Hello,

We are a start-up building an unmanned petrol helicopter, with a single main rotor, that carries a film or inspection camera and keeps its picture steady and level. Crews are waiting to work with the first machines this season. After that we expect to sell 60 a year.

The heaviest camera weighs 3.6 kg, and our usual one 1 kg. Both are about 130 mm wide, 140 high and 290 long, with corners rounded to 10 mm or more and a 1/4-20 UNC socket underneath. The view ahead and down must be clear of the landing gear. We need at least 40 degrees of pan each way at 60 degrees/s, tilt from 15 up to 80 down at 90 degrees/s, and levelling through 25 degrees each way at 90 degrees/s. It must hover for an hour with the heavy camera.

With the 1 kg camera and no fuel it should weigh under 14 kg, so that one person can lift it. With the main blades off it travels in a van bay 2.0 m long, 0.55 m wide and 0.75 m high. The rotor must stay under 2 m across.

Crews work on dusty sites and in damp air from 0 to 40 °C, but not in rain. One person starts the engine in a field with no outside power. If the engine dies, the pilot must still be able to land under control. One flat battery must not bring the machine down. The engine must stop by hand, by radio, and when its electrical supply is lost.

We hope to sell it at about €15,000 without the camera, so building one should cost no more than €7,500. Our maker is a small machining and sheet-metal shop with two fitters. They can't lay up carbon fibre, and we can pay for one simple mould.

Regards

# The design

## Lifting 3.6 kg for an hour

The heavy camera sets the rotor and the engine. My budget is 10.7 kg without fuel and with the small camera. Adding up the pieces in aluminium gives nearer 12.2 kg, still to be weighed, so I size for that. Take off 1 kg of camera, add 3.6 kg, 0.9 kg of balance weight and 1.6 kg of petrol, and it lifts 17.3 kg, or 170 N.

A 1,780 mm rotor sweeps 2.49 m². Its ideal hover power is 170^1.5 / √(2 × 1.225 × 2.49) = 0.90 kW. With blade drag, tail rotor, gears and cooling fan I estimate 1.85 kW. A 1.5 m rotor would be easier to carry, but it raises the ideal figure to 1.07 kW and leaves less for climbing. I take a 32 cc two-stroke of 2.4 kW. At the same power per cc, a 26 cc engine gives 1.95 kW, which leaves almost nothing for climbing.

At 0.6 kg/kWh the hover burns 1.1 kg an hour. Each tank is 81 × 81 × 193 mm inside, 1.27 litres before corners and grooves, and I count on 1.1. Two of them hold about 1.6 kg. They sit left and right close to the mast, so the balance hardly moves as they empty.

## Getting the lens past the skids

The camera could hang under the belly or ahead of the nose. The gimbal needs its top about 430 mm above the floor. Under the belly that would lift the frame's underside from 225 to 430 mm and the head from 628 to 833 mm, too high for the van, with skid legs in the picture. So it goes on the nose, 345 mm ahead of the mast.

The price is balance. The extra 2.6 kg needs 2.6 × 345 / 970 = 0.92 kg of steel at the tail. I make this as 43 g plates, one more for each 120 g of camera.

Two 20 × 1 mm aluminium tubes carry the gimbal on four gel mounts. Camera and gimbal weigh about 5.2 kg and hang 210 mm ahead of the front outriggers. In a 3 g landing each tube bends at 5.2 × 9.81 × 3 × 210 / 2 = 16,100 N mm, over a section modulus of 270 mm³: 60 MPa.

For levelling, a shaft behind the camera would have to clear its back, 125 mm behind the tilt axis, and carry the camera as an overhang. A ring round the camera carries it near its middle. The camera stands 54.5 mm below the ring's centre, so its rounded top corner reaches √(55² + 75.5²) + 10 = 103 mm out. The frame behind the ring has the tightest opening, 106 in radius. The ring runs on four ball bearings. It is of aluminium like the frame that holds them, so their play stays the same in heat and frost.

Direct-drive motors would have no backlash, but ones that hold 2 N m are dear. I use bought 0.6 N m servos with spur gears, 5:1 for pan and tilt and 8:1 for roll. At 900 degrees/s they could give 180 and 112 degrees/s. The rated 2 N m of tilt holds 3.6 kg up to 57 mm off its axis, and 3.2 N m of roll up to 91 mm. The camera slides in a slot to balance fore and aft.

## From 10,500 rpm to the head and tail

With the crank upright, one spur pair reaches the mast. A level crank would send full engine power through bevels, which I keep for the lightly loaded tail. Twelve teeth drive 90, so the rotor turns at 1,400 rpm. The cylinder is boxed in and gets no wind in a hover, so a 92 mm fan blows on it.

The rotor takes 12 N m, which is 267 N at the main gear's teeth. Over a 16 mm face with a form factor of 2.2 that is 37 MPa, and 53 with the engine's shocks. Acetal bears about 32 for long. Glass-filled nylon bears about 60, and its teeth are cut thinner because it swells in damp air. A one-way clutch between gear and mast lets both rotors run on when the engine stops. The engine's full 2.18 N m times 7.5 is 16.4, and with the shocks behind those 53 MPa it makes 16.4 × 53 / 37 = 23.5 N m. A clutch on a 14 mm race bears only 17, so I take one on 20 mm, which is good for 28. The same load puts 72 MPa on the gear's teeth, which is too much for them.

The mast is a hollow 10 mm shaft. An M4 bolt joins it to the head and carries 12,000 / 10 = 1,200 N on each shear plane, 95 MPa, or 187 at 23.5 N m. It is a bolt with a plain shank, so no thread lies in shear.

Each 255 g blade pulls 0.255 × 0.46 × 147² = 2.5 kN. Thrust bearings pass this to an M5 screw in each end of the spindle. Three servos under the swashplate share collective and cyclic. Full collective with 8 degrees of cyclic needs 7.8 mm at a ball, and 27 degrees on an 18 mm arm gives 8.2.

The tail could have a belt, but a metre of belt needs its tension kept. I run an 8 mm tube in the boom at 6,420 rpm between mitre gears. Held only at its ends it would whirl at about 1,300 rpm, and with one bearing in the middle at about 5,100. Two bearings raise that to about 10,000.

## Sixty a year with one mould

Carbon plate is out, so two 2 mm aluminium sides, laser-cut and 60 mm apart, carry everything. Dowels in reamed holes place the bearing blocks, so the fitters set none of the rotor drive's gear centres by hand. Blocks, clamps and levers are milled. That asks for flat plans, with the bearing seat bored in the same set-up. Covers, fan and gear cases are printed in nylon powder, which needs no tool. The one mould makes the tanks, 120 a year, with grooves for the rods that hold them. Engine, servos, autopilot, bearings and blades are bought, which also brings the first machines forward.

Two 7.4 V packs feed the flight servos, each through its own 20 A fuse and switch. With every servo stalled the rail draws 4 × 4 + 2.5 + 0.7 = 19.2 A, so either pack can carry it. A relay's resting contact earths the magneto, and the engine runs only while the autopilot holds the relay in. Leads follow the frames and boom. Those for the camera and its sensor pass down the hollow pan shaft and cross the tilt and roll axes in slack loops.

Mast, take-off and engine groups are built on the bench and screwed to the right side, then the left side closes over them. The boom slides in with its tail complete but for the blades and the trim weight. Decks, head, gimbal, tanks and electrics follow. To change the gears, a tank comes off, the mast is drawn and they slide out through windows in the frames.

## Against the brief

- Camera: its size and its screw socket fit, and 3.6 kg is within the drives' torque if it balances within 57 mm of the tilt axis, less what the tilt spring takes. The size is met, at 103 mm in an opening of 106. The torque isn't shown until the spring is sized, and hover power is to be tested.
- View: the runners start 85 mm behind the tilt axis, out of the picture. The stops leave pan 47 degrees each way, tilt 22 up and 92 down, roll 32 each way, against 40, 15, 80 and 25. A full-width back 125 mm behind the tilt axis clears the side frames. A camera that balances at mid-length has it 145 mm behind, and tilted 15 up its corner swings √(150² + 55²) + 10 = 170 mm from the pan axis. The frames start at 163, so there the angles are missed, and the gimbal must sit further forward on longer nose tubes. Pointing straight down, the lens hood clears the floor by more than 50 mm.
- Speeds: unloaded, the gearing gives 180, 180 and 112 degrees/s against 60, 90 and 90. Under load they aren't shown; the servos' speed at the heavy camera's torque has to be worked out, then tested.
- Steady picture: not met, as nothing takes up the play in the pan and tilt gears.
- One hour: about 1.5 by estimate, to be tested.
- Mass: 10.7 kg budgeted and 12.2 estimated, both under 14; to be weighed.
- Van and rotor: met, at 1.71 × 0.46 × 0.63 m and 1.78 m, against 2.0 × 0.55 × 0.75 m and 2 m.
- Field start: provided for with a recoil starter, to be tested.
- Dead engine, flat battery and engine stop: provided for; each is to be tested.
- Dust, damp and 0 to 40 °C: provided for; all three are to be tested. Shields alone would let dust and damp into the bearings, so the ball bearings have rubber seals, whose drag has to be tested. The thrust bearings and the one-way clutch are sold open. Oiled felt rings close those on the mast, and rubber discs and rings those in the blade grips.
- Cost: not costed; parts and shop hours have to be priced against €7,500 before release. Aluminium plate, geared servos, printed covers and a single mould serve it.
- This season and 60 a year: not shown; delivery times and the two fitters' hours per machine have to be worked out.

The weak spots are still open. The heavy camera needs a stack of trim plates about 45 mm high, with longer screws; the model has one plate. Gear play lets tilt wander by 0.16 / 45 rad, or 0.2 degrees, which may show at long zoom. The play inside the servos adds to it. Roll has 0.16 / 128 rad, or 0.07 degrees, and whether that shows is to be tested. To keep the picture steady, pan and tilt each need a spring that presses the whole gear train one way, which costs some torque. How strong the springs must be, and where they can follow 94 degrees of pan and 114 of tilt, has to be worked out. The gimbal has no brakes and hangs loose without power. Each axis needs one that holds the camera when the gimbal's pack is flat. The main gear has 53 MPa against 60, and full power overloads it with 72, so the drive isn't fit for full power yet. The gear needs a face of 24 mm, for 72 × 16 / 24 = 48 MPa, with a pinion to match, which lengthens the mast. The bearing blocks, the tail's take-off and the boom move up with it, and their new places have to be worked out. The one-way clutch has 28 N m against 23.5. I want hours on both before the first delivery, the gear's in damp air at 40 °C, where nylon is weaker.

The model that follows doesn't have the wider gears, the longer nose tubes and the gimbal's springs and brakes. All must be in it before I release it.

design.py (build123d, millimetres) builds the pieces and their assembly, and ends with product, the parts list, where each made piece names the folder of its shop programs. Its other words: bodies: what moves as one, the first standing still; joins: how the copies of a body hold; joints: a tree, each at 0 in the pose drawn; stops: copies that meet at the end of a range; loops: pins that close a linkage; couples: gears, screws, belts and cables; cables: drawn only; order: each copy with the way it comes from, and how far; show: about six seconds of the product at work; yearly: how many are made in a year; spec: the ratings, loads, sizes and flows of such a product; drives: what moves each axis; tools: tool points with their payload; balances: it walks, flies, swims or balances. Part 1 of 5:

FILE: design.py
"""Petrol camera helicopter with a three-axis ring gimbal at the nose.

The mast stands on the z axis, the nose points to -y and the aircraft's left is +x."""

from math import acos, atan2, cos, degrees, hypot, pi, radians, sin, sqrt, tan

from build123d import *


X, Y, Z = Vector(1, 0, 0), Vector(0, 1, 0), Vector(0, 0, 1)
SIDES = (1, -1)  # left, right
FLIP = Rot(180, 0, 0)
UP, DOWN = (Align.CENTER, Align.CENTER, Align.MIN), (Align.CENTER, Align.CENTER, Align.MAX)

# ---- Standard sizes
PITCH = {2: 0.4, 2.5: 0.45, 3: 0.5, 4: 0.7, 5: 0.8, 6: 1, 8: 1.25}  # ISO 261 coarse
CLEAR = {2: 2.4, 2.5: 2.9, 3: 3.4, 4: 4.5, 5: 5.5, 6: 6.6}  # ISO 273 medium
CAP_HEAD = {2.5: (4.5, 2), 3: (5.5, 2.5), 4: (7, 3), 5: (8.5, 4)}  # ISO 4762: across, key
BUTTON_HEAD = {3: (5.7, 1.65, 2), 4: (7.6, 2.2, 2.5), 6: (10.5, 3.3, 4)}  # ISO 7380: across, high, key
LOCKNUT = {3: (5.5, 2.4, 4), 4: (7, 3.2, 5), 5: (8, 4.7, 6.2)}  # ISO 10511: across flats, hexagon, high
WASHER = {3: (3.2, 7, 0.5), 5: (5.3, 10, 1)}  # ISO 7089
BEARING = {"625": (5, 16, 5), "685": (5, 11, 5), "686": (6, 13, 5), "688": (8, 16, 5), "6900": (10, 22, 6), "6801": (12, 21, 5), "6805": (25, 37, 7)}  # ISO 15
LEAD_IN, FLAT = 0.3, (0.5, 5)  # flat for a set screw: deep, long
SLIT, CLAMP_T, EAR, COAT = 3, 10, 8.5, 0.2  # all tube clamps: slit, thickness, half width over the ears, room in the bore for the tube's paint
DOWEL, PEG_HOLE = (3, 8), 3.1  # ISO 2338; the hole in which an M3 screw serves as a peg
MODULE, PRESSURE_ANGLE, BACKLASH = 1, 20, 0.08

# ---- Standard servo, 40 x 20 case with holes on 48 x 10; z = 0 is the top of its flange
SERVO_L, SERVO_W, SERVO_OFFSET, SERVO_FLANGE = 40, 20, 10, 2.5
SERVO_TOP, SERVO_BOTTOM, SPLINE_D, SPLINE_TOP = 8.5, -29.5, 6, 13.5
SERVO_PATTERN, SPLINE_TEETH, SPLINE_ROOT = (48, 10), 25, 5.4
SERVO_HOLES = [(u * SERVO_PATTERN[0] / 2 - SERVO_OFFSET, v * SERVO_PATTERN[1] / 2) for u in SIDES for v in SIDES]
HORN, TAIL_HORN, HORN_TOP, NUT_BAR = 18, 10, 15, (7, 19, 5)
SERVO_GEAR_Z, GIMBAL_FACE = 10, 6
BALL_D, BALL_HALF, ROD_END_L, ROD_END_THREAD = 7, 4.5, 15, 8  # M3 rod end

# ---- Skids
SKID_D, SKID_WALL, RUNNER_WALL, TRACK = 14, 1.5, 1, 450
RUNNER_Y, ARCH_Y, ARCH_Z, ARCH_R, ARCH_FOOT = (-257, 213), (-125, 160), 210, 115, 11.5
CROSS_BAR = (192, 32, 8)
SADDLE_X, SADDLE_SCREW, SADDLE_H, SADDLE_GAP = 84, 11.5, 18, 0.2
RAIL, RAIL_WALL, RAIL_L, RAIL_SCREW_X = 20, 1.5, 360, 44
RAIL_Y = sum(ARCH_Y) / 2

# ---- Frame
GAP, PLATE = 60, 2  # between the side frames; their thickness
INNER, OUTER = GAP / 2, GAP / 2 + PLATE
FRAME_Z = ARCH_Z + SKID_D / 2 + CROSS_BAR[2]
DECK_Z, DECK_T, DECK_BAR, DECK_SCREW_X = 484, 1.5, 8, 16
FRAME_OUTLINE = [(-185, FRAME_Z), (200, FRAME_Z), (200, 300), (212, 385), (212, DECK_Z), (40, DECK_Z), (25, 495), (-25, 495), (-40, DECK_Z), (-185, DECK_Z)]
FRAME_WINDOWS = [  # y0, y1, z0, z1, corner
    (-47, 47, 354, 382.5, 5), (-18, 18, 343.5, 395, 5),  # the gears slide out here when the mast is drawn
    (-130, 16, 303.5, 333, 4),  # fan shroud
    (-137, -83, 255, 279, 10), (-177, -158, 254, 280, 8),  # ports and spark lead; between them the frames keep the cooling air in the fins
    (-73, -36, 251, 287, 8), (-12, 16, 251, 292, 10), (27, 51, 251, 292, 10), (27, 57, 303, 343, 10), (83, 181, 251, 383, 16), (94, 183, 393, 443, 10),
    (-166, -67, 372, 418, 12), (-123, -70, 432, 470, 10), (-175, -147, 432, 470, 8), (18, 88, 442, 470, 8), (148, 202, 452, 470, 8), (-112, -63, 342, 363, 8)]
DECK_BAR_Y = {"front": (-175, -75), "rear": (55, 165)}
SPACER_D, STANDOFF_D, RAIL_HOLE_Z = 7, 8, FRAME_Z + 12
UPPER_SPACERS = [(-175, 400), (-175, 292), (189, 335)]
BRACE_Y, BRACE_Z, BRACE_T, BRACE_BAR, BRACE_FOOT = 21.5, (253, 339), 6, 7, (12, 8)  # its screws lie beside the engine and the lowest mast block
SWITCH_YZ, SWITCH_D = [(104 + 15 * k, 456) for k in range(3)], 6  # left pack, right pack, ignition

# ---- Drive
PINION_TEETH, MAIN_TEETH, MAIN_SHIFT, TAIL_TEETH, TAKEOFF_TEETH = 12, 90, 0.3, 78, 17
CRANK_Y, TAKEOFF_Y = -MODULE * (PINION_TEETH + MAIN_TEETH) / 2, MODULE * (TAIL_TEETH + TAKEOFF_TEETH) / 2
MAST_D, MAST_BORE, MAST_Z, MAST_SLIDE = 10, 6, (331, 603), (9.96, 497)  # from this height up it is ground down, so that the swashplate slides
BLOCKS = {"6900": (10, 22, 6.5), "686": (8, 18, 5)}  # bearing: thickness, width of the beam, half spacing of the screws
MAST_BLOCK_Z, PINION_BLOCK_Z, TAKEOFF_BLOCK_Z = (334, 412, 484), (383, 414), (384, 428)  # undersides
MAIN_GEAR_Z, MAIN_FACE, MAIN_WEB, MAIN_RIM_BORE, MAIN_BORE, MAIN_SCREW_R = 360, (-4, 12), 5, 78, 34, 21  # the face's edges are from the underside of the web
NYLON_BACKLASH = 0.2  # main and tail gear: room for their glass-filled nylon to swell in damp air
ONE_WAY, ONE_WAY_Z, ONE_WAY_PRESS = (20, 26, 26), 346.8, 0.04  # HFL2026, 28 Nm
FREEWHEEL_FELT, MAST_FELT, TAIL_GEAR_BORE = (31, 1.5), (30, 8.5), 14  # felt rings round the ends of the one-way clutch and round the mast's thrust bearing: across, high
TAIL_GEAR_Z, TAIL_FACE, TAIL_GEAR_HUB, TAIL_GEAR_BOLT_Z, CROSS_HOLE = 373, 8, (24, 20), 387, 4.1
SLEEVE_Z = MAST_BLOCK_Z[0] + BLOCKS["6900"][0]
MAST_THRUST, COLLAR = (10, 24, 9), (28, 9)  # 51100; clamp collar: across, thick
MITRE_TEETH, MITRE_BACK, MITRE_FRONT, MITRE_SCREW = 20, 18, 7.8, 14.5  # from the apex
GEAR_CASE, CASE_BRANCH, CASE_END, CASE_PLUG = (26.4, 1.5), (25.4, 26), (14.6, 1.2), 4.4  # bore and wall; bore and reach; hole and wall
ENGINE_PLATE, ENGINE_BOSS_D, CRANKCASE_H = (GAP, 76, 10), 28, 50
ENGINE_Z = RAIL_HOLE_Z + ENGINE_PLATE[2] / 2 + CRANKCASE_H / 2  # the cylinder's axis
ENGINE_SCREWS, ENGINE_BOLT_Y, ENGINE_COVER_Y = [(18 * u, 14 * v) for u in SIDES for v in SIDES], 28, 31
ENGINE_TOP = ENGINE_Z + CRANKCASE_H / 2 + ENGINE_PLATE[2]
PORT_Y, PORT_X, PORT_SCREW, PORT_BORE, PORT_FLANGE = -108, 40, 17, 14, (46, 20, 11)
EXHAUST_GASKET_T, INTAKE_GASKET_T, INSULATOR_T, PULSE_HOLE = 1, 0.5, 16, (10.5, -6, 2.5)  # the crankcase's pulses work the fuel pump: along, up, across
CARBURETTOR_X = PORT_X + INSULATOR_T + 2 * INTAKE_GASKET_T
SILENCER_DROP, SILENCER_OUT, STAY_Y, STAY = 70, 43, 72, (12, 3)  # the can lies 43 under the right tank
FAN_HUB_Z, FAN_Z, FAN_FLANGE_Z, CLUTCH_Z, FAN_SCREW_R, CLUTCH_SCREW_R = 306, 307.5, 326, 334, 13.5, 10.5
FAN_R, FAN_CUP_R, FAN_WALL, FAN_BLADES, FAN_EYE = 46, 19, 2, 8, 72  # about 30 litres a second at 10500 rpm
CRANK_NOSE, CRANK_KEY, CRANK_WASHER = (10, 19), (3, 6.2), (13, 3)
SHROUD_R, SHROUD_CENTRE, SHROUD_WALL, SHROUD_Z, DUCT, DUCT_KNEE = 62, (-12, 3), 2, (304, 328), (56, 100), [(-58, -38), (-28, -72)]
SHROUD_LID_T, SHROUD_BOSSES = 1.5, [(20, 59), (-68, 35), (-65, -34), (44, -30), (22, -103), (-22, -103)]
CLUTCH_D, CLUTCH_T, LINING_T, BELL_D, BELL_Z, MAGNET_R = 44, 8, 1.2, 50, (333.5, 343.5, 347.5, 355), 19
CLUTCH_GAP, CLUTCH_NECK, CLUTCH_SLOT_Y = 0.15, 1.7, 8.5  # free at idle; the shoes grip from about 4700 rpm
CLUTCH_PILOT = (13.46, 1)  # in the fan hub: across, long
PINION_FACE, HALL_Z, MAGNET = 18, 352, (4, 2)
THROTTLE_X, THROTTLE_Z, THROTTLE_FACE, THROTTLE_SERVO_YZ = CARBURETTOR_X + 17, ENGINE_Z + 11, 28, (-158, 352)

# ---- Rotor head
ROTOR_D, HUB_Z, AZIMUTH, MID_PITCH = 1780, 610, -15, 4  # it hovers at about 7 degrees and 1400 rpm
HUB, HUB_BELOW, HUB_BORE, HUB_BOLT_Z, BUTTON = (40, 24, 38), 26, MAST_D, 592, (36, 6)
SPINDLE_D, SPINDLE_WASHER_BORE, DAMPER = 8, 5.1, (14, 6)
GRIP, GRIP_ROOT, GRIP_LIP, GRIP_SPACER, GRIP_SLOT_Z, BLADE_BOLT_R = 24, 21, 3, 13, 66, 90  # along the blade from the mast
GRIP_THRUST = (8, 16, 5)  # F8-16M
GRIP_PLUG_T, TAIL_SEAL_T = 3, 1.5  # rubber sheet that closes the grips over their thrust bearings
SPINDLE_END = GRIP_ROOT + GRIP_LIP + 2 * BEARING["688"][2] + GRIP_SPACER + 1 + GRIP_THRUST[2]
PITCH_ARM, GRIP_ARM_T, BLADE_ROOT, GRIP_SLOT_R = 24, 7, 14, 4.5
MAIN_BLADE = dict(length=ROTOR_D / 2 - BLADE_BOLT_R, root=BLADE_ROOT - 0.1, cuff=18, chord=65, thick=9, bolt=5.1, stations=(-16, 30, 120, 20))
SWASH_Z, SWASH_R, SWASH_DROP, SWASH_FLANGE, SWASH_BALL = 526, 32, 10.5, 8, (19, 6, 16, 9)  # GE10: outside, its width, sphere, its width
SWASH_ANGLES, GUIDE_Y, GUIDE_H, GUIDE_PIN = (30, 150, 270), 40, 48, (3, 26)
GUIDE_SPOOL = (5, 3.4, 8, 1)  # neck across and long, flanges across and thick
SWASH_SERVO_Z = 443  # the output shafts
BUSH, SMALL_BUSH = (5, 5.3, 7.5, 0.7, 3.1), (4, 2.3, 6, 0.7, 2.6)  # across, long, flange across, flange thick, bore
LEVER_T, END_PLAY, RUNNING, BOND = 5, 0.15, 0.05, 0.03  # BOND: play for retaining compound
DRIVER_HUB, DRIVER_PIVOT, KNUCKLE_L, DRIVER_W, DRIVER_PLAY = (26, 18, 10), 9, 11, 10, 0.03  # wide, close pivots keep the swashplate in phase
LONG_BUSH = (BUSH[0], DRIVER_W + 2 * DRIVER_PLAY, *BUSH[2:])
DRIVER_Z = SWASH_Z + ROD_END_L + KNUCKLE_L

# ---- Boom and tail
BOOM_D, BOOM_WALL, BOOM_Z, TAIL_Y = 25, 1, 410, 1060
PLUG_FLANGE, PLUG_L = 2.5, 14
BOOM_Y = (TAKEOFF_Y + MITRE_BACK + PLUG_FLANGE, TAIL_Y - MITRE_BACK - PLUG_FLANGE)
BOOM_CLAMP_Y, BOOM_CLAMP_SCREWS, BOOM_PINCH = (82, 195), (-11, 0), 22.5
DRIVE_TUBE, DRIVE_TUBE_Y, TUBE_BEARING_Y, STUB_L, STUB_PIN = (8, 0.9), (86, 1021.5), (390, 735), 56, 12
BAND_W, BAND_TOP, BAND_SIDE_SCREW, BAND_TOP_SCREW, CLAMP_SHOULDER = 2 * MITRE_BACK, 24, 13, 5, 17.5
DRUM_BAND_Y, BOX_BAND_Y, CASE_BAND_Y = 650, (790, 830), (950, 990)
TAIL_PLATE_T, TAIL_PLATE_H, FIN_T = 6, 36, 1.5
STRUT_D, STRUT_WALL, STRUT_PLUG = 10, 1, (3, 12)
TRIM_WEIGHT = (46, 60, 2)  # 43 g; one more for each 120 g of camera over 1 kg keeps the centre of mass under the mast
FIN_OUTLINE = [(966, 487), (892, 420), (970, 208), (1047, 208), (1001, 415), (1022, 484)]
TAIL_ROTOR_D, TAIL_HUB_X, TAIL_PITCH, TAIL_SHAFT_D = 290, -62, 5, 6
TAIL_THRUST = (5, 10, 4)  # F5-10M
TAIL_GRIP, TAIL_GRIP_ROOT, TAIL_GRIP_LIP, TAIL_SLOT_Z, TAIL_BOLT_R, TAIL_ROOT = 16, 8, 2, 27, 40, 6
TAIL_BLADE = dict(length=TAIL_ROTOR_D / 2 - TAIL_BOLT_R, root=TAIL_ROOT - 0.1, cuff=8, chord=30, thick=4.4, bolt=3.2, stations=(-8, 10, 34, 8))
TAIL_ARM, TAIL_LINK, TAIL_LUG, YOKE_T, YOKE_BOSS, YOKE_BORE, TAIL_HUB_BORE = 14, 18, 5, 6, 4, 7.96, TAIL_SHAFT_D + 0.02
SLIDER_DROP, CRANK_ARMS, FORK_TAIL, CRANK_POST, POST_SCREWS, BALL_RACE = 25, (32, 32), 16, (15, 20), (6, 11), (10, 3.4)
TAIL_SERVO_YZ, TAIL_SERVO_PLATE_T = (872, 362), 4
NAV_BOX, NAV_BOX_Y, NAV_LID_T, BOX_WALL, ANTENNA, ANTENNA_Y = (74, 140, 49), 775, 3, 1.5, (52, 16), 742
NAV_BOSSES = [(31.5 * u, 64.5 * v) for u in SIDES for v in SIDES]
DRUM, DRUM_Z, DRUM_Y, DRUM_BOSS_R = (62, 38), 365, DRUM_BAND_Y - 12, 25

# ---- Tanks
TANK, TANK_XY, TANK_Z, TANK_WALL, TANK_CORNER = 84, (120, 17), (262, 458), 1.5, 12
NECK, NECK_TOP, CAP, CAP_RELIEF, NIPPLE_R, CAP_GASKET_T = (42, 1.5), 486, (60, 20, 10), 3, 12, 1.5  # thread and pitch; cap across, high, crown
ROD_D, ROD_Z, TANK_BAR = 10, (276, 418), (104, 18, 2)
ROD_Y = [TANK_XY[1] + s * TANK / 2 for s in SIDES]
STANDOFF_L = TANK_XY[0] - TANK / 2 - TANK_BAR[2] - OUTER
FILTER_AT, TEE_AT, TEE_ARM, ELBOW, PICKUP_Z = (112, -130, 367), (78, -168, 316), 12, (14, 4), 266
VENT_TEE_AT, VENT_VALVE_Z, VALVE_L, HOSE_HOLE = (110, 72, 322), 282, 28, 9

# ---- Nose
NOSE_X, NOSE_Z, NOSE_D, NOSE_WALL, NOSE_Y = 98, 446, 20, 1, (-461, -27)
OUTRIGGER_Y, OUTRIGGER_SCREW, OUTRIGGER_FOOT, NOSE_PINCH = (-135, -32), 19, 6, 18.5
BRACKET_Y, BRACKET_H, BRACKET_WAIST, BRACKET_SLOT_X, BRACKET_HOLE_X = -458, 36, 21, 66, 42
BRACKET_POCKET = (108, 15, 7)  # in its back
SEAT_TOP, MOUNT, MOUNT_Y = 20, (34, 24, 31), 70  # damper: across, rubber, over its neck

# ---- Gimbal
GIMBAL_Y, GIMBAL_Z, TILT = -345, 222, 15
PAN_RANGE, TILT_RANGE, ROLL_RANGE = 47, (-22, 92), 32  # to the stops, pan and roll each way
HANGER_Z, HANGER_T, HANGER_W, HANGER_Y, HANGER_ARM, HANGER_BEND = 470, 3, 108, (-82, 114), 24, (60, 50, 4)  # bend: corner's x, angle, radius
HANGER_RISE = NOSE_Z + SEAT_TOP + MOUNT[2] - HANGER_Z
COVER, COVER_Y, COVER_BOSSES = (102, 140, 40), 42, [(45 * u, 42 + 64 * v) for u in SIDES for v in SIDES]
GIMBAL_TEETH, SERVO_TEETH, RING_TEETH, ROLL_TEETH = 90, 18, 256, 32
GIMBAL_CENTRES, ROLL_CENTRES = MODULE * (GIMBAL_TEETH + SERVO_TEETH) / 2, MODULE * (RING_TEETH + ROLL_TEETH) / 2
GEAR_PILOT, GEAR_SCREW_R, GEAR_FLANGE = 14, 11.5, 32
PAN_GEAR_Z = HANGER_Z + HANGER_T - SERVO_GEAR_Z - GIMBAL_FACE
PAN_BEARING_Z, PAN_SPACER, PAN_SCREW_R, PAN_BORE, PAN_THREAD = 468, 8, 17, 8, 10
PAN_BLOCK, PAN_BLOCK_SCREW = (44, GAP, 12), 16
HOOP_TOP = 208  # the hoop's sizes are from the tilt axis
HOOP_OUTSIDE = [(50, HOOP_TOP), (112, 195), (153, 160), (176, 112), (182, 50), (180, -5), (170, -36), (156, -52)]
HOOP_INSIDE = [(150, -48), (152, 0), (147, 45), (138, 75), (122, 112), (76, 166), (0, 186)]
HOOP_HOLES, HOOP_SPACERS = [(158, 84, 21), (164, 30, 14), (142, 126, 12), (98, 174, 20), (163, -31, 7)], [(114, 186), (168, 106)]
TILT_BLOCK_X, TILT_GEAR_X, SERVO_MOUNT, MOUNT_SCREW = 157, 186, (GAP, 32, 8), 11.5
TILT_SERVO_Z = sqrt(GIMBAL_CENTRES**2 - SERVO_OFFSET**2)
TILT_MOUNT_X = TILT_GEAR_X - SERVO_GEAR_Z - SERVO_FLANGE - SERVO_MOUNT[2]
EAR_X, TILT_EAR, EAR_BORE, EAR_SCREW = 143, (30, 23, 12), 10.02, 10
RING_R, RING_DOME, RING_BACK, RIM_R, RIM_END, RING_NECK_R, GROOVE_R, GROOVE_W = (112, 140), 10, -14, 121, 5, 125.5, 123, 5.3
RING_WALL, FAIRING_WALL = 2, 1.3
TILT_FRAME_Y, TILT_FRAME_T, TILT_FRAME_R = 12, 3, (106, 124)
ROLLER_R, ROLLER_ANGLES, ROLLER_SETTING = GROOVE_R - BEARING["625"][1] / 2 - 0.02, (45, 135, 225, 315), 2
ROLL_SERVO_Z = sqrt(ROLL_CENTRES**2 - SERVO_OFFSET**2)
CRADLE_T, CRADLE_BEND, TRAY, TRAY_Z, CRADLE_BOTTOM = 3, 3, (70, 72), -56, -82
CRADLE_SCREWS = [(s * 116.5 * cos(radians(a)), -116.5 * sin(radians(a))) for s in SIDES for a in (32, 39)]
CAMERA_SCREW_Y, CAMERA_SLOT, TRIPOD_D, TRIPOD_L, LENS_H = 11, (6.6, 2, 34), 6.35, 4.5, 42  # ISO 1222, 1/4-20 UNC; the camera is set to balance on the tilt axis: the slot's width and ends
CAMERA_PAD, SENSOR_XY = (62, 62, 1.5), (-22, 10)
CAMERA_Z = TRAY_Z + CAMERA_PAD[2]
TILT_STOP, ROLL_STOP, ROLL_STOP_AT = (4, 20), (6, 25), 98  # across, long; where the cradle meets it

# ---- Electrics
PAD_T, BOARD_T, BOARD_POST, SOCKET_H = 2, 1.6, 8, 7
PACK, PACK_XY, GIMBAL_PACK_Y, STRAP, PLUG = (34, 110, 24), (66, 82), 190, (20, 1), (26, 16, 20)
BOOM_LEADS, TIE_Y, TIE = [(-13.8, 0), (-12.2, 6.5), (-12.4, -6.5)], (300, 415, 530), (3.6, 1)  # leads: from the boom's axis
STOP_LEAD_D = 2
STOP_LEAD_Y = ROD_Y[0] + (STANDOFF_D + STOP_LEAD_D) / 2  # it rises behind the tank's rear standoffs, clear of the main gear
LEAD_X, SOCKET_X, SOCKET_Y, SOCKET_PITCH, BUS_SOCKET_X, TERMINAL_X, SWITCH_PAD_X = 43.5, 29.5, 104, 8, -22, 20, 2  # the power board's connections
LEAD_SLOT, LEAD_SLOT_Y = (60, 9), SOCKET_Y + 2.5 * SOCKET_PITCH
GIMBAL_INLETS, GIMBAL_SOCKET_X, GIMBAL_SOCKET_Y = (16, 2, -14), {"pan": 23, "tilt": 11.5, "roll": 0, "video": -10.5, "sensor": -22}, 74  # supply, autopilot, transmitter
POWER_BOARD, POWER_BOARD_Y, GIMBAL_BOARD, GIMBAL_BOARD_Y, BOARD_INSET = (76, 88), 116, (72, 38), 88, 4
AUTOPILOT, AUTOPILOT_Y, RADIO, RADIO_Y = (50, 80, 16), -122, (22, 30, 12), -182
INERTIAL_SENSOR, RECEIVER, TRANSMITTER = (20, 28, 8), (44, 60, 20), (26, 36, 22)
FRONT_DECK, REAR_DECK, PAD = (68, -200, -68), (176, 20, 212), (20, 28)  # wide, from, to


# ---- Helpers for places and features
def at(origin, z=Z, x=None):
    return Plane(origin, x_dir=x, z_dir=z).location


def spot(place, *local):
    return (place * Pos(*local)).position


def axis_of(place, direction=Z):
    return spot(place, *direction) - place.position


def ring_of(r, count, z=0, first=0):
    return [(r * cos(radians(first + 360 * k / count)), r * sin(radians(first + 360 * k / count)), z) for k in range(count)]


def corners_of(size, inset):
    return [(u * (size[0] / 2 - inset), v * (size[1] / 2 - inset)) for u in SIDES for v in SIDES]


def holes(d, depth, points, out=Z):
    """Holes that enter at the points, on a face that looks along out."""
    with Locations(*[at(p, out) for p in points]):
        Cylinder(d / 2, depth, align=DOWN, mode=Mode.SUBTRACT)


def tapped(d, depth, points, out=Z):
    """Blind threads, with the core hole three pitches deeper."""
    holes(d, depth, points, out)
    holes(d - PITCH[d], depth + 3 * PITCH[d], points, out)


def seat(d, depth, point, out=Z):
    """A bore that fits, with its lead-in."""
    holes(d, depth, [point], out)
    with Locations(at(point, out)):
        Cone(d / 2 - LEAD_IN, d / 2 + LEAD_IN, 2 * LEAD_IN, align=DOWN, mode=Mode.SUBTRACT)


def flat_on(d, z, long=FLAT[1]):
    """The flat for a set screw, on the +x side of a shaft."""
    with Locations((d / 2 - FLAT[0], 0, z)):
        Box(d, d, long, align=(Align.MIN, Align.CENTER, Align.CENTER), mode=Mode.SUBTRACT)


def half_section(points):
    with BuildSketch(Plane.XZ) as sketch:
        Polygon(*points, align=None)
    return sketch.sketch


def stepped(outside, inside=(), start=0, lead=LEAD_IN):
    """Half section of a turned piece from steps (diameter, z at which the step ends); its outer corners are chamfered."""
    def wall(steps):
        ends = [start] + [z for _, z in steps]
        return [(d / 2, z) for k, (d, _) in enumerate(steps) for z in ends[k:k + 2]]
    plain, points = wall(outside) + wall(inside or [(0, outside[-1][1])])[::-1], []
    for a, b, c in zip(plain[-1:] + plain, plain, plain[1:] + plain[:1]):
        before, after = Vector(b) - Vector(a), Vector(c) - Vector(b)
        if lead and b[0] and before.cross(after).Z > 0 and min(before.length, after.length) > 3 * lead:
            points += [tuple(Vector(b) - before.normalized() * lead)[:2], tuple(Vector(b) + after.normalized() * lead)[:2]]
        else:
            points.append(b)
    return half_section(points)


def tube(d, bore, length):
    with BuildPart() as part:
        with BuildSketch():
            Circle(d / 2)
            Circle(bore / 2, mode=Mode.SUBTRACT)
        extrude(amount=length)
    return part.part


def tapped_rod(d, length, thread, depth):
    with BuildPart() as part:
        Cylinder(d / 2, length, align=UP)
        tapped(thread, depth, [(0, 0, 0)], -Z)
        tapped(thread, depth, [(0, 0, length)])
    return part.part


def shaft_ends(part):
    """The outer edges at both ends of a shaft, which get its lead-ins."""
    circles = part.edges().filter_by(GeomType.CIRCLE).group_by(Axis.Z)
    return [end.sort_by(SortBy.RADIUS)[-1] for end in (circles[0], circles[-1])]


def corners_near(sketch, points):
    return [v for v in sketch.vertices() if any(hypot(v.X - x, v.Y - y) < 0.6 for x, y in points)]


def link_outline(points, width):
    """Bars with round ends from point to point."""
    for a, b in zip(points, points[1:]):
        SlotCenterPoint(((a[0] + b[0]) / 2, (a[1] + b[1]) / 2), b, width)


def servo_window(place):
    with Locations(place * Pos(-SERVO_OFFSET, 0)):
        RectangleRounded(SERVO_L + 0.6, SERVO_W + 0.6, 1.6, mode=Mode.SUBTRACT)


def servo_screws(place):
    return [spot(place, *p) for p in SERVO_HOLES]


def spline_outline(play=0):
    """The 25-tooth spline of a standard servo."""
    tips, roots = (ring_of((d + play) / 2, SPLINE_TEETH, 0, first) for d, first in ((SPLINE_D, 0), (SPLINE_ROOT, 180 / SPLINE_TEETH)))
    return [point[:2] for pair in zip(tips, roots) for point in pair]


def cut_teeth(teeth, z0, z1, shift=0, backlash=BACKLASH):
    """Takes the gaps between involute teeth out of a turned blank; the first tooth is on +x."""
    angle, pitch = radians(PRESSURE_ANGLE), MODULE * teeth / 2
    base, over, root = pitch * cos(angle), pitch + MODULE * (1.15 + shift), pitch - MODULE * (1.25 - shift)
    involute = lambda a: tan(a) - a
    half_tooth = lambda r: (pi / 2 + 2 * shift * tan(angle) - backlash / MODULE) / teeth + involute(angle) - involute(acos(min(base / r, 1)))
    on = lambda r, side: Vector(r * cos(pi / teeth - half_tooth(r)), side * r * sin(pi / teeth - half_tooth(r)), z0)
    low = max(base, root)
    edges = [Edge.make_three_point_arc(*(on(r, s) for r in (low, (low + over) / 2, over))) for s in SIDES]
    edges += [Edge.make_three_point_arc(on(over, 1), (over + 0.2, 0, z0), on(over, -1)), Edge.make_line(on(root, 1), on(root, -1))]
    edges += [Edge.make_line(on(root, s), on(low, s)) for s in SIDES if low > root]
    gap = Solid.extrude(Face(Wire(edges)), (0, 0, z1 - z0))
    add([gap.rotate(Axis.Z, 360 * (k + 0.5) / teeth) for k in range(teeth)], mode=Mode.SUBTRACT, clean=False)


def tip_d(teeth, shift=0):
    return MODULE * (teeth + 2 + 2 * shift)


def in_mesh(toward, turned, teeth, own_teeth):
    """Angle of a gear whose centre lies in the direction toward from a gear that is turned by so much."""
    return toward + 180 - (180 - (toward - turned) * teeth) / own_teeth


# ---- Places that follow from the sizes
SWASH_BALLS = [Vector(SWASH_R * cos(radians(a)), SWASH_R * sin(radians(a)), SWASH_Z - SWASH_DROP) for a in SWASH_ANGLES]
SWASH_SERVO_Y = [ball.Y - HORN for ball in SWASH_BALLS]
ENGINE_BOLTS = [(CRANK_Y + v * ENGINE_BOLT_Y, ENGINE_Z + w * (CRANKCASE_H + ENGINE_PLATE[2]) / 2) for w in SIDES for v in SIDES]
RAIL_HOLES = [RAIL_Y + s * d for d in (RAIL_Y - ENGINE_BOLTS[0][0], RAIL_Y - ENGINE_BOLTS[1][0], RAIL_L / 2 - 10) for s in SIDES]
LOWER_SPACERS = [(y, RAIL_HOLE_Z) for y in RAIL_HOLES if abs(abs(y - CRANK_Y) - ENGINE_BOLT_Y) > 1]
BLOCK_ROWS = (("mast", "6900", 0, MAST_BLOCK_Z), ("pinion", "6900", CRANK_Y, PINION_BLOCK_Z), ("take-off", "686", TAKEOFF_Y, TAKEOFF_BLOCK_Z))
BLOCK_DOWELS = {name: [(y, z + BLOCKS[size][0] / 2) for z in heights] for name, size, y, heights in BLOCK_ROWS}
BLOCK_SCREWS = {name: [(y + s * BLOCKS[size][2], z) for y, z in BLOCK_DOWELS[name] for s in SIDES] for name, size, *_ in BLOCK_ROWS}
DECK_BAR_SCREWS = [(y, DECK_Z - DECK_BAR / 2) for ys in DECK_BAR_Y.values() for y in ys]
BRACE_SCREWS = [(BRACE_Y, z) for z in BRACE_Z]
BOOM_SCREWS, BOOM_PEGS = ([(y, BOOM_Z + dz) for y in BOOM_CLAMP_Y] for dz in BOOM_CLAMP_SCREWS)
HOSE_HOLES = [TEE_AT[1:], VENT_TEE_AT[1:]]
SILENCER_X = PORT_X + EXHAUST_GASKET_T + SILENCER_OUT
OUTRIGGER_SCREWS = [(y, NOSE_Z + s * OUTRIGGER_SCREW) for y in OUTRIGGER_Y for s in SIDES]
ROD_SCREWS = [(y, z) for z in ROD_Z for y in ROD_Y]
YOKE_OFFSET = TAIL_ARM * sin(radians(TAIL_PITCH)) + sqrt(TAIL_LINK**2 - (TAIL_ARM * (1 - cos(radians(TAIL_PITCH))))**2)
SLIDER_RING_X = TAIL_HUB_X + YOKE_OFFSET + YOKE_T / 2 + YOKE_BOSS + BEARING["688"][2] / 2
CASE_X = BAND_W / 2 + TAIL_PLATE_T
CASE_SCREWS = [(y, BOOM_Z + s * BAND_SIDE_SCREW) for y in CASE_BAND_Y for s in SIDES]
STRUT_ENDS = [Vector(SADDLE_X, ARCH_Y[1], FRAME_Z + BALL_HALF), Vector(BAND_W / 2 + BALL_HALF, BOX_BAND_Y[0], BOOM_Z - BAND_SIDE_SCREW)]
STRUT_L = (STRUT_ENDS[1] - STRUT_ENDS[0]).length - 2 * (ROD_END_L + STRUT_PLUG[0])
SWASH_SERVOS = [Pos(y, SWASH_SERVO_Z) * Rot(0, 0, -90) for y in SWASH_SERVO_Y[1:]]  # in the side frame's plane
THROTTLE_SERVO = Pos(*THROTTLE_SERVO_YZ) * Rot(0, 0, 180)
PAN_SERVO, ROLL_SERVO = Pos(0, GIMBAL_CENTRES), Pos(SERVO_OFFSET, ROLL_SERVO_Z)
POWER_POSTS = [(x, POWER_BOARD_Y + y) for x, y in corners_of(POWER_BOARD, BOARD_INSET)]
GIMBAL_POSTS = [(x, GIMBAL_BOARD_Y + y) for x, y in corners_of(GIMBAL_BOARD, BOARD_INSET)]
PAN_STOP_Y = -(OUTER + STANDOFF_D / 2) / cos(radians(PAN_RANGE))  # the front hoop meets it
TILT_STOP_R = (BLOCKS["6900"][1] + TILT_STOP[0]) / 2 / cos(radians(TILT_RANGE[1] - TILT_RANGE[0]) / 2)  # it meets the tilt block's beam
TILT_STOP_AT = Vector(TILT_STOP_R, 0).rotate(Axis.Z, -sum(TILT_RANGE) / 2)  # on the tilt ear
ROLL_STOPS = [tuple(Vector(s * ROLL_STOP_AT, TRAY_Z + ROLL_STOP[0] / 2).rotate(Axis.Z, s * ROLL_RANGE))[:2] for s in SIDES]


# ---- Skids
def make_runner():
    return tube(SKID_D, SKID_D - 2 * RUNNER_WALL, RUNNER_Y[1] - RUNNER_Y[0])


def make_arch():
    foot = (-TRACK / 2, 0, ARCH_FOOT)
    with BuildPart() as part:
        with BuildLine(Plane.XZ) as path:
            FilletPolyline((-TRACK / 2, ARCH_FOOT), (-TRACK / 2, ARCH_Z), (TRACK / 2, ARCH_Z), (TRACK / 2, ARCH_FOOT), radius=ARCH_R)
        with BuildSketch(Plane(foot)):
            Circle(SKID_D / 2)
            Circle(SKID_D / 2 - SKID_WALL, mode=Mode.SUBTRACT)
        sweep(path=path.line)
        holes(SKID_D + 0.1, 2 * SKID_D, [(s * TRACK / 2, SKID_D, SKID_D / 2) for s in SIDES], Y)  # the mouths that sit on the runners
    return part.part


def make_cross_bar():
    length, width, thick = CROSS_BAR
    with BuildPart() as part:
        with BuildSketch() as plan:
            Rectangle(2 * SADDLE_X, 12)
            with Locations(*[(s * SADDLE_X, 0) for s in SIDES]):
                RectangleRounded(length - 2 * SADDLE_X - 12, width, 4)
            fillet([v for v in plan.vertices() if abs(abs(v.Y) - 6) < 0.01], 4)
        extrude(amount=thick)
        holes(3, thick, [(s * SADDLE_X, v * SADDLE_SCREW, thick) for s in SIDES for v in (-1, 0, 1)])
        holes(4, thick, [(s * RAIL_SCREW_X, 0, thick) for s in SIDES])
    return part.part


def make_saddle():
    """Hangs under the cross bar, whose underside is y = 0, and squeezes the arch against it."""
    with BuildPart() as part:
        with BuildSketch():
            with Locations((0, -SADDLE_GAP)):
                RectangleRounded(CROSS_BAR[1], SADDLE_H - SADDLE_GAP, 1.5, align=(Align.CENTER, Align.MAX))
            SlotCenterPoint((0, 0), (0, SKID_D / 2), SKID_D, mode=Mode.SUBTRACT)
        extrude(amount=CLAMP_T)
        holes(CLEAR[3], SADDLE_H, [(s * SADDLE_SCREW, -SADDLE_H, CLAMP_T / 2) for s in SIDES], -Y)
    return part.part


def make_rail():
    with BuildPart() as part:
        with BuildSketch():
            Polygon((0, 0), (RAIL, 0), (RAIL, RAIL_WALL), (RAIL_WALL, RAIL_WALL), (RAIL_WALL, RAIL), (0, RAIL), align=None)
        extrude(amount=RAIL_L / 2, both=True)
        holes(CLEAR[4], RAIL_WALL, [(0, RAIL_HOLE_Z - FRAME_Z, y - RAIL_Y) for y in RAIL_HOLES], -X)
        holes(CLEAR[4], RAIL_WALL, [(RAIL_SCREW_X - OUTER, 0, y - RAIL_Y) for y in (*ARCH_Y, STAY_Y, 2 * RAIL_Y - STAY_Y)], -Y)
    return part.part


# ---- Frame
def make_side_frame():
    with BuildPart() as part:
        with BuildSketch() as plan:
            Polygon(*FRAME_OUTLINE, align=None)
            fillet(plan.vertices(), 5)
            for y0, y1, z0, z1, corner in FRAME_WINDOWS:
                with Locations(((y0 + y1) / 2, (z0 + z1) / 2)):
                    RectangleRounded(y1 - y0, z1 - z0, corner, mode=Mode.SUBTRACT)
            for place in SWASH_SERVOS + [THROTTLE_SERVO]:
                servo_window(place)
        extrude(amount=PLATE)
        small = sum(BLOCK_SCREWS.values(), []) + DECK_BAR_SCREWS + BRACE_SCREWS + BOOM_SCREWS + BOOM_PEGS[1:] + [(CRANK_Y, HALL_Z)]
        small += [(p.X, p.Y) for place in SWASH_SERVOS + [THROTTLE_SERVO] for p in servo_screws(place)]
        for d, points in ((CLEAR[3], small), (CLEAR[4], ENGINE_BOLTS + LOWER_SPACERS + UPPER_SPACERS + OUTRIGGER_SCREWS + ROD_SCREWS), (SWITCH_D + 0.2, SWITCH_YZ), (HOSE_HOLE, HOSE_HOLES)):
            holes(d, PLATE, [(*p, PLATE) for p in points])
        holes(DOWEL[0] + BOND, PLATE, [(*p, PLATE) for p in sum(BLOCK_DOWELS.values(), BOOM_PEGS[:1])])  # reamed in one jig: they set the gears' centres
        holes(7, PLATE, [(y, BOOM_Z + BOOM_PINCH, PLATE) for y in BOOM_CLAMP_Y])  # for the key of the pinch screws
    return part.part


def make_spacer():
    return tapped_rod(SPACER_D, GAP, 4, 10)


def make_frame_brace():
    """A cross between the frames. It holds the mast's foot sideways to the engine, so that main gear and pinion stay parallel under load"""
    (long, high), half = BRACE_FOOT, (BRACE_Z[1] - BRACE_Z[0]) / 2
    reach = INNER - long + high / 2
    with BuildPart() as part:
        with BuildSketch() as plan:
            with Locations(*[(u * (INNER - long / 2), v * half) for u in SIDES for v in SIDES]):
                Rectangle(long, high)
            for s in SIDES:
                link_outline([(-reach, -s * half), (reach, s * half)], BRACE_BAR)
            fillet([v for v in plan.vertices() if abs(v.X) < INNER - 1 and abs(v.Y) < half], 4.5)
        extrude(amount=BRACE_T / 2, both=True)
        for s in SIDES:
            tapped(3, 7.5, [(s * INNER, v * half, 0) for v in SIDES], s * X)
    return part.part


def make_deck_bar():
    with BuildPart() as part:
        Box(GAP, DECK_BAR, DECK_BAR)
        for s in SIDES:
            tapped(3, 7.5, [(s * INNER, 0, 0)], s * X)
        holes(3, DECK_BAR, [(s * DECK_SCREW_X, 0, DECK_BAR / 2) for s in SIDES])
    return part.part


def make_nut_bar():
    with BuildPart() as part:
        Box(*NUT_BAR, align=UP)
        holes(3, NUT_BAR[2], [(0, s * SERVO_PATTERN[1] / 2, NUT_BAR[2]) for s in SIDES])
    return part.part


def make_front_deck():
    width, front, rear = FRONT_DECK
    with BuildPart() as part:
        with BuildSketch():
            with Locations((0, (front + rear) / 2)):
                RectangleRounded(width, rear - front, 6)
            with Locations(*[(s * 22, AUTOPILOT_Y) for s in SIDES]):
                SlotOverall(76, 14, rotation=90, mode=Mode.SUBTRACT)
        extrude(amount=DECK_T)
        holes(CLEAR[3], DECK_T, [(s * DECK_SCREW_X, y, DECK_T) for s in SIDES for y in DECK_BAR_Y["front"]])
    return part.part


def make_rear_deck():
    width, front, rear = REAR_DECK
    notch = PACK_XY[0] - PACK[0] / 2 - 4
    with BuildPart() as part:
        with BuildSketch() as plan:
            left = [(notch, GUIDE_Y + 4), (notch, front), (width / 2, front), (width / 2, PACK_XY[1] + PACK[1] / 2), (PACK[1] / 2, GIMBAL_PACK_Y - 24), (PACK[1] / 2, rear)]
            Polygon(*left, *[(-x, y) for x, y in left[::-1]], align=None)
            fillet(plan.vertices(), 6)
            with Locations(*[(s * PACK_XY[0] + u * (PACK[0] + STRAP[1]) / 2, PACK_XY[1]) for s in SIDES for u in SIDES]):
                SlotCenterToCenter(STRAP[0], 2.5, rotation=90, mode=Mode.SUBTRACT)
            with Locations(*[(0, GIMBAL_PACK_Y + u * (PACK[0] + STRAP[1]) / 2) for u in SIDES]):
                SlotCenterToCenter(STRAP[0], 2.5, mode=Mode.SUBTRACT)
            with Locations((0, POWER_BOARD_Y)):
                RectangleRounded(52, 66, 10, mode=Mode.SUBTRACT)
            with Locations(*[(s * PACK_XY[0], PACK_XY[1]) for s in SIDES]):
                RectangleRounded(22, 34, 6, mode=Mode.SUBTRACT)
            with Locations(*[(s * LEAD_X, LEAD_SLOT_Y) for s in SIDES]):
                SlotOverall(*LEAD_SLOT, rotation=90, mode=Mode.SUBTRACT)  # the leads come up here
        extrude(amount=DECK_T)
        holes(CLEAR[3], DECK_T, [(s * DECK_SCREW_X, y, DECK_T) for s in SIDES for y in DECK_BAR_Y["rear"]])
        holes(4.2, DECK_T, [(*p, DECK_T) for p in POWER_POSTS])  # clinch standoffs
    return part.part


def bearing_block(size):
    (_, outside, wide), (thick, beam, screw) = BEARING[size], BLOCKS[size]
    with BuildPart() as part:
        with BuildSketch() as plan:
            Rectangle(GAP, beam)
            Circle(outside / 2 + 4)
            fillet([v for v in plan.vertices() if abs(v.X) < INNER - 1], 6)
        extrude(amount=thick)
        holes(outside - 2.5, thick, [(0, 0, thick)])
        seat(outside + BOND, wide, (0, 0, thick))
        for s in SIDES:
            tapped(3, 7.5, [(s * INNER, v * screw, thick / 2) for v in SIDES], s * X)
            holes(DOWEL[0] + BOND, DOWEL[1] - PLATE, [(s * INNER, 0, thick / 2)], s * X)
    return part.part


def make_large_block():
    return bearing_block("6900")


def make_small_block():
    return bearing_block("686")


# ---- Engine mounting, fan and clutch
def make_engine_plate():
    """Screwed hard to both frames, once the pinion's pilot has centred the crank."""
    thick = ENGINE_PLATE[2]
    with BuildPart() as part:
        with BuildSketch():
            RectangleRounded(*ENGINE_PLATE[:2], 2)
            Circle(ENGINE_BOSS_D / 2, mode=Mode.SUBTRACT)
            with Locations(*[(s * (INNER + 1), 0) for s in SIDES]):
                SlotOverall(42, 12, rotation=90, mode=Mode.SUBTRACT)
        extrude(amount=thick)
        holes(CLEAR[5], thick, [(*p, thick) for p in ENGINE_SCREWS])
        holes(9.5, 5.5, [(*p, thick) for p in ENGINE_SCREWS])
        holes(4, thick, [(0, s * ENGINE_COVER_Y, thick) for s in SIDES])
        for s in SIDES:
            holes(10, thick, [(s * 11, v * ENGINE_BOLT_Y, thick) for v in SIDES])
            tapped(4, 10, [(s * INNER, v * ENGINE_BOLT_Y, thick / 2) for v in SIDES], s * X)
    return part.part


def port_plate(thick, pulse=True):
    with BuildPart() as part:
        with BuildSketch():
            SlotOverall(*PORT_FLANGE[:2])
        extrude(amount=thick)
        holes(PORT_BORE, thick, [(0, 0, thick)])
        holes(CLEAR[5], thick, [(s * PORT_SCREW, 0, thick) for s in SIDES])
        if pulse:
            holes(PULSE_HOLE[2], thick, [(*PULSE_HOLE[:2], thick)])
    return part.part


def make_intake_gasket():
    return port_plate(INTAKE_GASKET_T)


def make_insulator():
    """Keeps the cylinder's heat from the carburettor."""
    return port_plate(INSULATOR_T)


def make_exhaust_gasket():
    return port_plate(EXHAUST_GASKET_T, pulse=False)


def make_silencer_stay():
    """It swings on its two screws as the can grows with the heat."""
    ends = [(RAIL_SCREW_X, 0), (SILENCER_X, 0)]
    with BuildPart() as part:
        with BuildSketch():
            link_outline(ends, STAY[0])
        extrude(amount=STAY[1])
        holes(CLEAR[4], STAY[1], [(*p, STAY[1]) for p in ends])
    return part.part


def fan_hub_section():
    flange, top = FAN_FLANGE_Z - FAN_HUB_Z, CLUTCH_Z - FAN_HUB_Z
    return stepped([(16, flange), (36, top)], [(CRANK_NOSE[0], flange), (13.5, top)])


def make_fan_hub():
    flange, top = FAN_FLANGE_Z - FAN_HUB_Z, CLUTCH_Z - FAN_HUB_Z
    with BuildPart() as part:
        revolve(fan_hub_section(), Axis.Z)
        Box(CRANK_KEY[1], CRANK_KEY[0], top, align=(Align.MIN, Align.CENTER, Align.MIN), mode=Mode.SUBTRACT)
        holes(3, top - flange, ring_of(FAN_SCREW_R, 4, top, 45))
        holes(4, top - flange, ring_of(CLUTCH_SCREW_R, 2, top))
    return part.part


def make_crank_washer():
    return tube(CRANK_WASHER[0], CLEAR[6], CRANK_WASHER[1])


def make_fan():
    """Open at the top, where it draws cool air past the clutch; it hangs on the hub's flange by a cup, which takes the pull of the blades."""
    high, top = FAN_FLANGE_Z - FAN_Z, SHROUD_Z[1] - FAN_Z - 1.2
    with BuildPart() as part:
        revolve(stepped([(2 * FAN_R, FAN_WALL), (2 * FAN_CUP_R, high)], [(2 * (FAN_CUP_R - FAN_WALL), high - 3), (16.3, high)], lead=0), Axis.Z)
        with BuildSketch() as plan:
            Circle(FAN_CUP_R)
            Circle(FAN_CUP_R - FAN_WALL, mode=Mode.SUBTRACT)
            with PolarLocations(0, FAN_BLADES):
                SlotArc(Edge.make_three_point_arc((FAN_CUP_R - 0.5, 0.6), (34, -2), (FAN_R - 2, -7)), FAN_WALL)  # curved backward
            fillet([v for v in plan.vertices() if abs(hypot(v.X, v.Y) - FAN_CUP_R) < 0.01], FAN_WALL)
        extrude(amount=top)
        holes(2 * (FAN_CUP_R + 2 * FAN_WALL), top - high, [(0, 0, top)])  # room for the hub's flange
        holes(CLEAR[3], 3, ring_of(FAN_SCREW_R, 4, high, 45))
    return part.part


def shroud_plan(inset=0, bosses=False):
    """A scroll that widens the way the fan turns, and runs out into the duct."""
    with BuildSketch() as plan:
        with Locations(SHROUD_CENTRE):
            Circle(SHROUD_R)
        Rectangle(*DUCT, align=(Align.CENTER, Align.MAX))
        Polygon((0, 0), *DUCT_KNEE, align=None)
        if inset:
            offset(amount=-inset, kind=Kind.INTERSECTION)
        if bosses:
            with Locations(*SHROUD_BOSSES):
                Circle(4.5)
    return plan.sketch


def make_shroud():
    """z = 0 is the top of the upper engine plate; the duct blows down on the cylinder."""
    floor, top = (z - ENGINE_TOP for z in SHROUD_Z)
    mouth, skirt = DUCT[1] - FAN_R, 6
    with BuildPart() as part:
        extrude(Pos(0, 0, floor) * shroud_plan(bosses=True), amount=top - floor)
        with Locations((0, mouth / 2 - DUCT[1], floor)):
            Box(DUCT[0], mouth, floor + skirt, align=DOWN)
        with Locations(*[(0, s * ENGINE_COVER_Y) for s in SIDES]):
            Cylinder(6, floor, align=UP)
        extrude(Pos(0, 0, floor + SHROUD_WALL) * shroud_plan(SHROUD_WALL), amount=top, mode=Mode.SUBTRACT)
        with Locations((0, mouth / 2 - DUCT[1], top)):
            Box(DUCT[0] - 2 * SHROUD_WALL, mouth - 2 * SHROUD_WALL, top + skirt, align=DOWN, mode=Mode.SUBTRACT)
        holes(18, top, [(0, 0, top)])
        holes(CLEAR[4], top, [(0, s * ENGINE_COVER_Y, top) for s in SIDES])
        holes(8.2, top - floor, [(0, s * ENGINE_COVER_Y, top) for s in SIDES])
        holes(2.2, top - floor, [(*p, top) for p in SHROUD_BOSSES])
    return part.part


def make_shroud_lid():
    with BuildPart() as part:
        extrude(shroud_plan(bosses=True), amount=SHROUD_LID_T)
        holes(FAN_EYE, SHROUD_LID_T, [(0, 0, SHROUD_LID_T)])
        holes(CLEAR[3], SHROUD_LID_T, [(*p, SHROUD_LID_T) for p in SHROUD_BOSSES])
    return part.part


CLUTCH_SLOT_END = sqrt((CLUTCH_D / 2 - CLUTCH_NECK - SLIT / 2)**2 - CLUTCH_SLOT_Y**2)


def make_clutch():
    """Two shoes on spring necks, at rest; from bar that is sold hardened and tempered."""
    with BuildPart() as part:
        with BuildSketch():
            Circle(CLUTCH_D / 2)
            with PolarLocations(0, 2):
                with Locations((CLUTCH_SLOT_END - CLUTCH_D / 2, CLUTCH_SLOT_Y)):
                    SlotCenterToCenter(CLUTCH_D, SLIT, mode=Mode.SUBTRACT)
        extrude(amount=CLUTCH_T)
        Cylinder(CLUTCH_PILOT[0] / 2, CLUTCH_PILOT[1], align=DOWN)
        holes(9.5, CLUTCH_T + CLUTCH_PILOT[1], [(0, 0, CLUTCH_T)])
        seat(BEARING["685"][1] + BOND, BEARING["685"][2], (0, 0, CLUTCH_T))
        holes(CLEAR[4], CLUTCH_T, ring_of(CLUTCH_SCREW_R, 2, CLUTCH_T))
        holes(7.5, 4.2, ring_of(CLUTCH_SCREW_R, 2, CLUTCH_T))
    return part.part


def bell_section():
    _, under, over, top = (z - BELL_Z[0] for z in BELL_Z)
    return stepped([(BELL_D, over), (14, top)], [(CLUTCH_D + 2 * LINING_T + 0.1, under), (8, top)])

def make_bell():
    under, over = (z - BELL_Z[0] for z in BELL_Z[1:3])
    with BuildPart() as part:
        revolve(bell_section(), Axis.Z)
        holes(7, over - under, ring_of(14, 6, over, 30))  # vents
        holes(4.05, 2, ring_of(MAGNET_R, 2, over))
    return part.part


def make_lining():
    with BuildPart() as part:
        revolve(stepped([(CLUTCH_D + 2 * LINING_T + 0.05, BELL_Z[1] - BELL_Z[0] - 1)], [(CLUTCH_D + 2 * CLUTCH_GAP, BELL_Z[1] - BELL_Z[0] - 1)], lead=0), Axis.Z)
    return part.part


def pinion_section(stock=0):
    """z = 0 is the shoulder on which the bell is screwed tight; stock is left on the journal for grinding."""
    tip = CLUTCH_Z + CLUTCH_T - BEARING["685"][2] - BELL_Z[3]
    return stepped([(5, BELL_Z[1] - BELL_Z[3]), (8, -2.5), (6.2, 0), (tip_d(PINION_TEETH, MAIN_SHIFT), PINION_FACE), (10 + stock, PINION_BLOCK_Z[1] + 8 - BELL_Z[3])], start=tip)


def make_pinion():
    with BuildPart() as part:
        revolve(pinion_section(), Axis.Z)
        cut_teeth(PINION_TEETH, 0, PINION_FACE, MAIN_SHIFT)
    return part.part


PINION_COLLAR_L = PINION_BLOCK_Z[1] - PINION_BLOCK_Z[0] - BLOCKS["6900"][0]


def make_pinion_collar():
    high = PINION_COLLAR_L
    with BuildPart() as part:
        revolve(stepped([(13.6, high / 2 - 4), (20, high / 2 + 4), (13.6, high)], [(10.03, high)]), Axis.Z)
        holes(4, 20, [(10, 0, high / 2)], X)
    return part.part


# ---- Mast and gears
def make_mast():
    with BuildPart() as part:
        long = MAST_Z[1] - MAST_Z[0]
        revolve(stepped([(MAST_D, MAST_SLIDE[1] - MAST_Z[0]), (MAST_SLIDE[0], long)], [(MAST_BORE, long)], lead=0), Axis.Z)
        chamfer(shaft_ends(part), LEAD_IN)
        holes(CROSS_HOLE, MAST_D, [(0, MAST_D / 2, z - MAST_Z[0]) for z in (HUB_BOLT_Z, TAIL_GEAR_BOLT_Z)], Y)
    return part.part


SLEEVE_L, SLEEVE_BORE = TAIL_GEAR_Z + TAIL_GEAR_HUB[1] - SLEEVE_Z, MAST_D + 0.02


def sleeve_section(stock=0):
    return stepped([(13.4, 0.8), (FREEWHEEL_FELT[0], ONE_WAY_Z - SLEEVE_Z), (ONE_WAY[0] + stock, TAIL_GEAR_Z - SLEEVE_Z), (TAIL_GEAR_BORE + stock, SLEEVE_L)], [(SLEEVE_BORE - stock, SLEEVE_L)])


def make_freewheel_sleeve():
    """The hard race of the one-way clutch, bolted through the mast; its flange keeps the gear hub on"""
    with BuildPart() as part:
        revolve(sleeve_section(), Axis.Z)
        holes(CROSS_HOLE, TAIL_GEAR_BORE, [(0, TAIL_GEAR_BORE / 2, TAIL_GEAR_BOLT_Z - SLEEVE_Z)], Y)
    return part.part


def make_gear_hub():
    flange = MAIN_GEAR_Z - ONE_WAY_Z
    with BuildPart() as part:
        revolve(stepped([(MAIN_BORE, flange - 5), (2 * MAIN_SCREW_R + 8, flange), (MAIN_BORE - 0.04, ONE_WAY[2] - 0.5)],
                        [FREEWHEEL_FELT, (ONE_WAY[1] - ONE_WAY_PRESS, TAIL_GEAR_Z - ONE_WAY_Z - FREEWHEEL_FELT[1]), (FREEWHEEL_FELT[0], ONE_WAY[2] - 0.5)]), Axis.Z)
        holes(3, 5, ring_of(MAIN_SCREW_R, 4, flange, 45))
    return part.part


def main_gear_section():
    return stepped([(tip_d(MAIN_TEETH, -MAIN_SHIFT), MAIN_FACE[1])], [(MAIN_RIM_BORE, 0), (MAIN_BORE, MAIN_WEB), (MAIN_RIM_BORE, MAIN_FACE[1])], start=MAIN_FACE[0])


def make_main_gear():
    """Glass-filled nylon: the roots of its teeth carry 37 MPa at the rated torque, and 53 with the engine's shocks"""
    with BuildPart() as part:
        revolve(main_gear_section(), Axis.Z)
        holes(CLEAR[3], MAIN_WEB, ring_of(MAIN_SCREW_R, 4, MAIN_WEB, 45))
        holes(11, MAIN_WEB, ring_of(31, 8, MAIN_WEB))
        cut_teeth(MAIN_TEETH, *MAIN_FACE, -MAIN_SHIFT, NYLON_BACKLASH)
    return part.part


def tail_gear_section():
    return stepped([(tip_d(TAIL_TEETH), TAIL_FACE), TAIL_GEAR_HUB], [(TAIL_GEAR_BORE + 0.03, TAIL_GEAR_HUB[1])])


def make_tail_gear():
    """It passes only what the tail rotor takes: with shocks, the roots of its teeth carry 12 MPa in a hover and 35 at full pitch"""
    with BuildPart() as part:
        revolve(tail_gear_section(), Axis.Z)
        holes(12, TAIL_FACE, ring_of(24, 6, TAIL_FACE))
        holes(CROSS_HOLE, TAIL_GEAR_HUB[0], [(0, TAIL_GEAR_HUB[0] / 2, TAIL_GEAR_BOLT_Z - TAIL_GEAR_Z)], Y)
        cut_teeth(TAIL_TEETH, 0, TAIL_FACE, backlash=NYLON_BACKLASH)
    return part.part


def pinch(y, z, ear=EAR):
    """The hole of a pinch screw: clear in the ear on +x, tapped in the other."""
    holes(3, 2 * ear, [(ear, y, z)], X)
    holes(CLEAR[3], ear, [(ear, y, z)], X)


def slit(reach, thick):
    Box(SLIT, reach, thick, align=(Align.CENTER, Align.MIN, Align.MIN), mode=Mode.SUBTRACT)


def make_mast_collar():
    across, thick = COLLAR
    with BuildPart() as part:
        with BuildSketch():
            Circle(across / 2)
            with Locations((5.5, 5)):
                Rectangle(across, across, align=(Align.MIN, Align.MIN), mode=Mode.SUBTRACT)  # seat of the screw's head
        extrude(amount=thick)
        seat(MAST_D, thick, (0, 0, thick))
        slit(across, thick)
        holes(3, across, [(5.5, 9, thick / 2)], X)
        holes(CLEAR[3], 5.5, [(5.5, 9, thick / 2)], X)
    return part.part


TAKEOFF_SHOULDER, TAKEOFF_FLAT = BOOM_Z - MITRE_BACK - BEARING["686"][2] - TAIL_GEAR_Z, BOOM_Z - MITRE_SCREW - TAIL_GEAR_Z
TAKEOFF_L = TAKEOFF_BLOCK_Z[1] + BLOCKS["686"][0] + 0.1 - TAIL_GEAR_Z  # a washer on its end hangs it on the upper bearing, with 0.1 of play


def takeoff_section(stock=0):
    return stepped([(tip_d(TAKEOFF_TEETH), TAIL_FACE + 1), (8, TAKEOFF_SHOULDER), (6 + stock, TAKEOFF_L)])


def make_takeoff_shaft():
    with BuildPart() as part:
        revolve(takeoff_section(), Axis.Z)
        tapped(3, 7, [(0, 0, TAKEOFF_L)])
        flat_on(6, TAKEOFF_FLAT)
        cut_teeth(TAKEOFF_TEETH, 0, TAIL_FACE + 1)
    return part.part


def make_gear_case():
    """Holds the grease of a pair of mitre gears. It stands between their bearings along z, and its branch on -y takes the boom's end"""
    (bore, wall), (branch, reach) = GEAR_CASE, CASE_BRANCH
    with BuildPart() as part:
        for grow, end, mode in ((wall, 0, Mode.ADD), (0, CASE_END[1], Mode.SUBTRACT)):
            Cylinder(bore / 2 + grow, 2 * (MITRE_BACK - end), rotation=(0, 0, 90), mode=mode)
            with Locations(at((0, 0, 0), -Y, Z)):
                Cylinder(branch / 2 + grow, reach, align=UP, mode=mode)
        holes(CASE_END[0], 2 * MITRE_BACK, [(0, 0, MITRE_BACK)])
        holes(CASE_PLUG, bore / 2, [(bore / 2 + wall, 0, MITRE_SCREW)], X)  # for the gear's set screw and the grease
    return part.part


# ---- Swashplate and head
def swash_upper_section():
    """z = 0 is the centre of the ball."""
    bearing = BEARING["6805"]
    return stepped([(bearing[0] - BOND, bearing[2] / 2 - SWASH_DROP), (28.6, -SWASH_FLANGE / 2), (42, SWASH_FLANGE / 2)],
                   [(17, -SWASH_BALL[1] / 2), (SWASH_BALL[0] + BOND, SWASH_FLANGE / 2)], start=-SWASH_DROP - bearing[2] / 2)


def make_swash_upper():
    flat = PITCH_ARM - BALL_HALF
    with BuildPart() as part:
        revolve(swash_upper_section(), Axis.Z)
        Box(2 * flat, 2 * flat, 4 * SWASH_DROP, mode=Mode.INTERSECT)
        for p in ring_of(flat, 4):
            tapped(3, 6.5, [p], Vector(p))
    return part.part
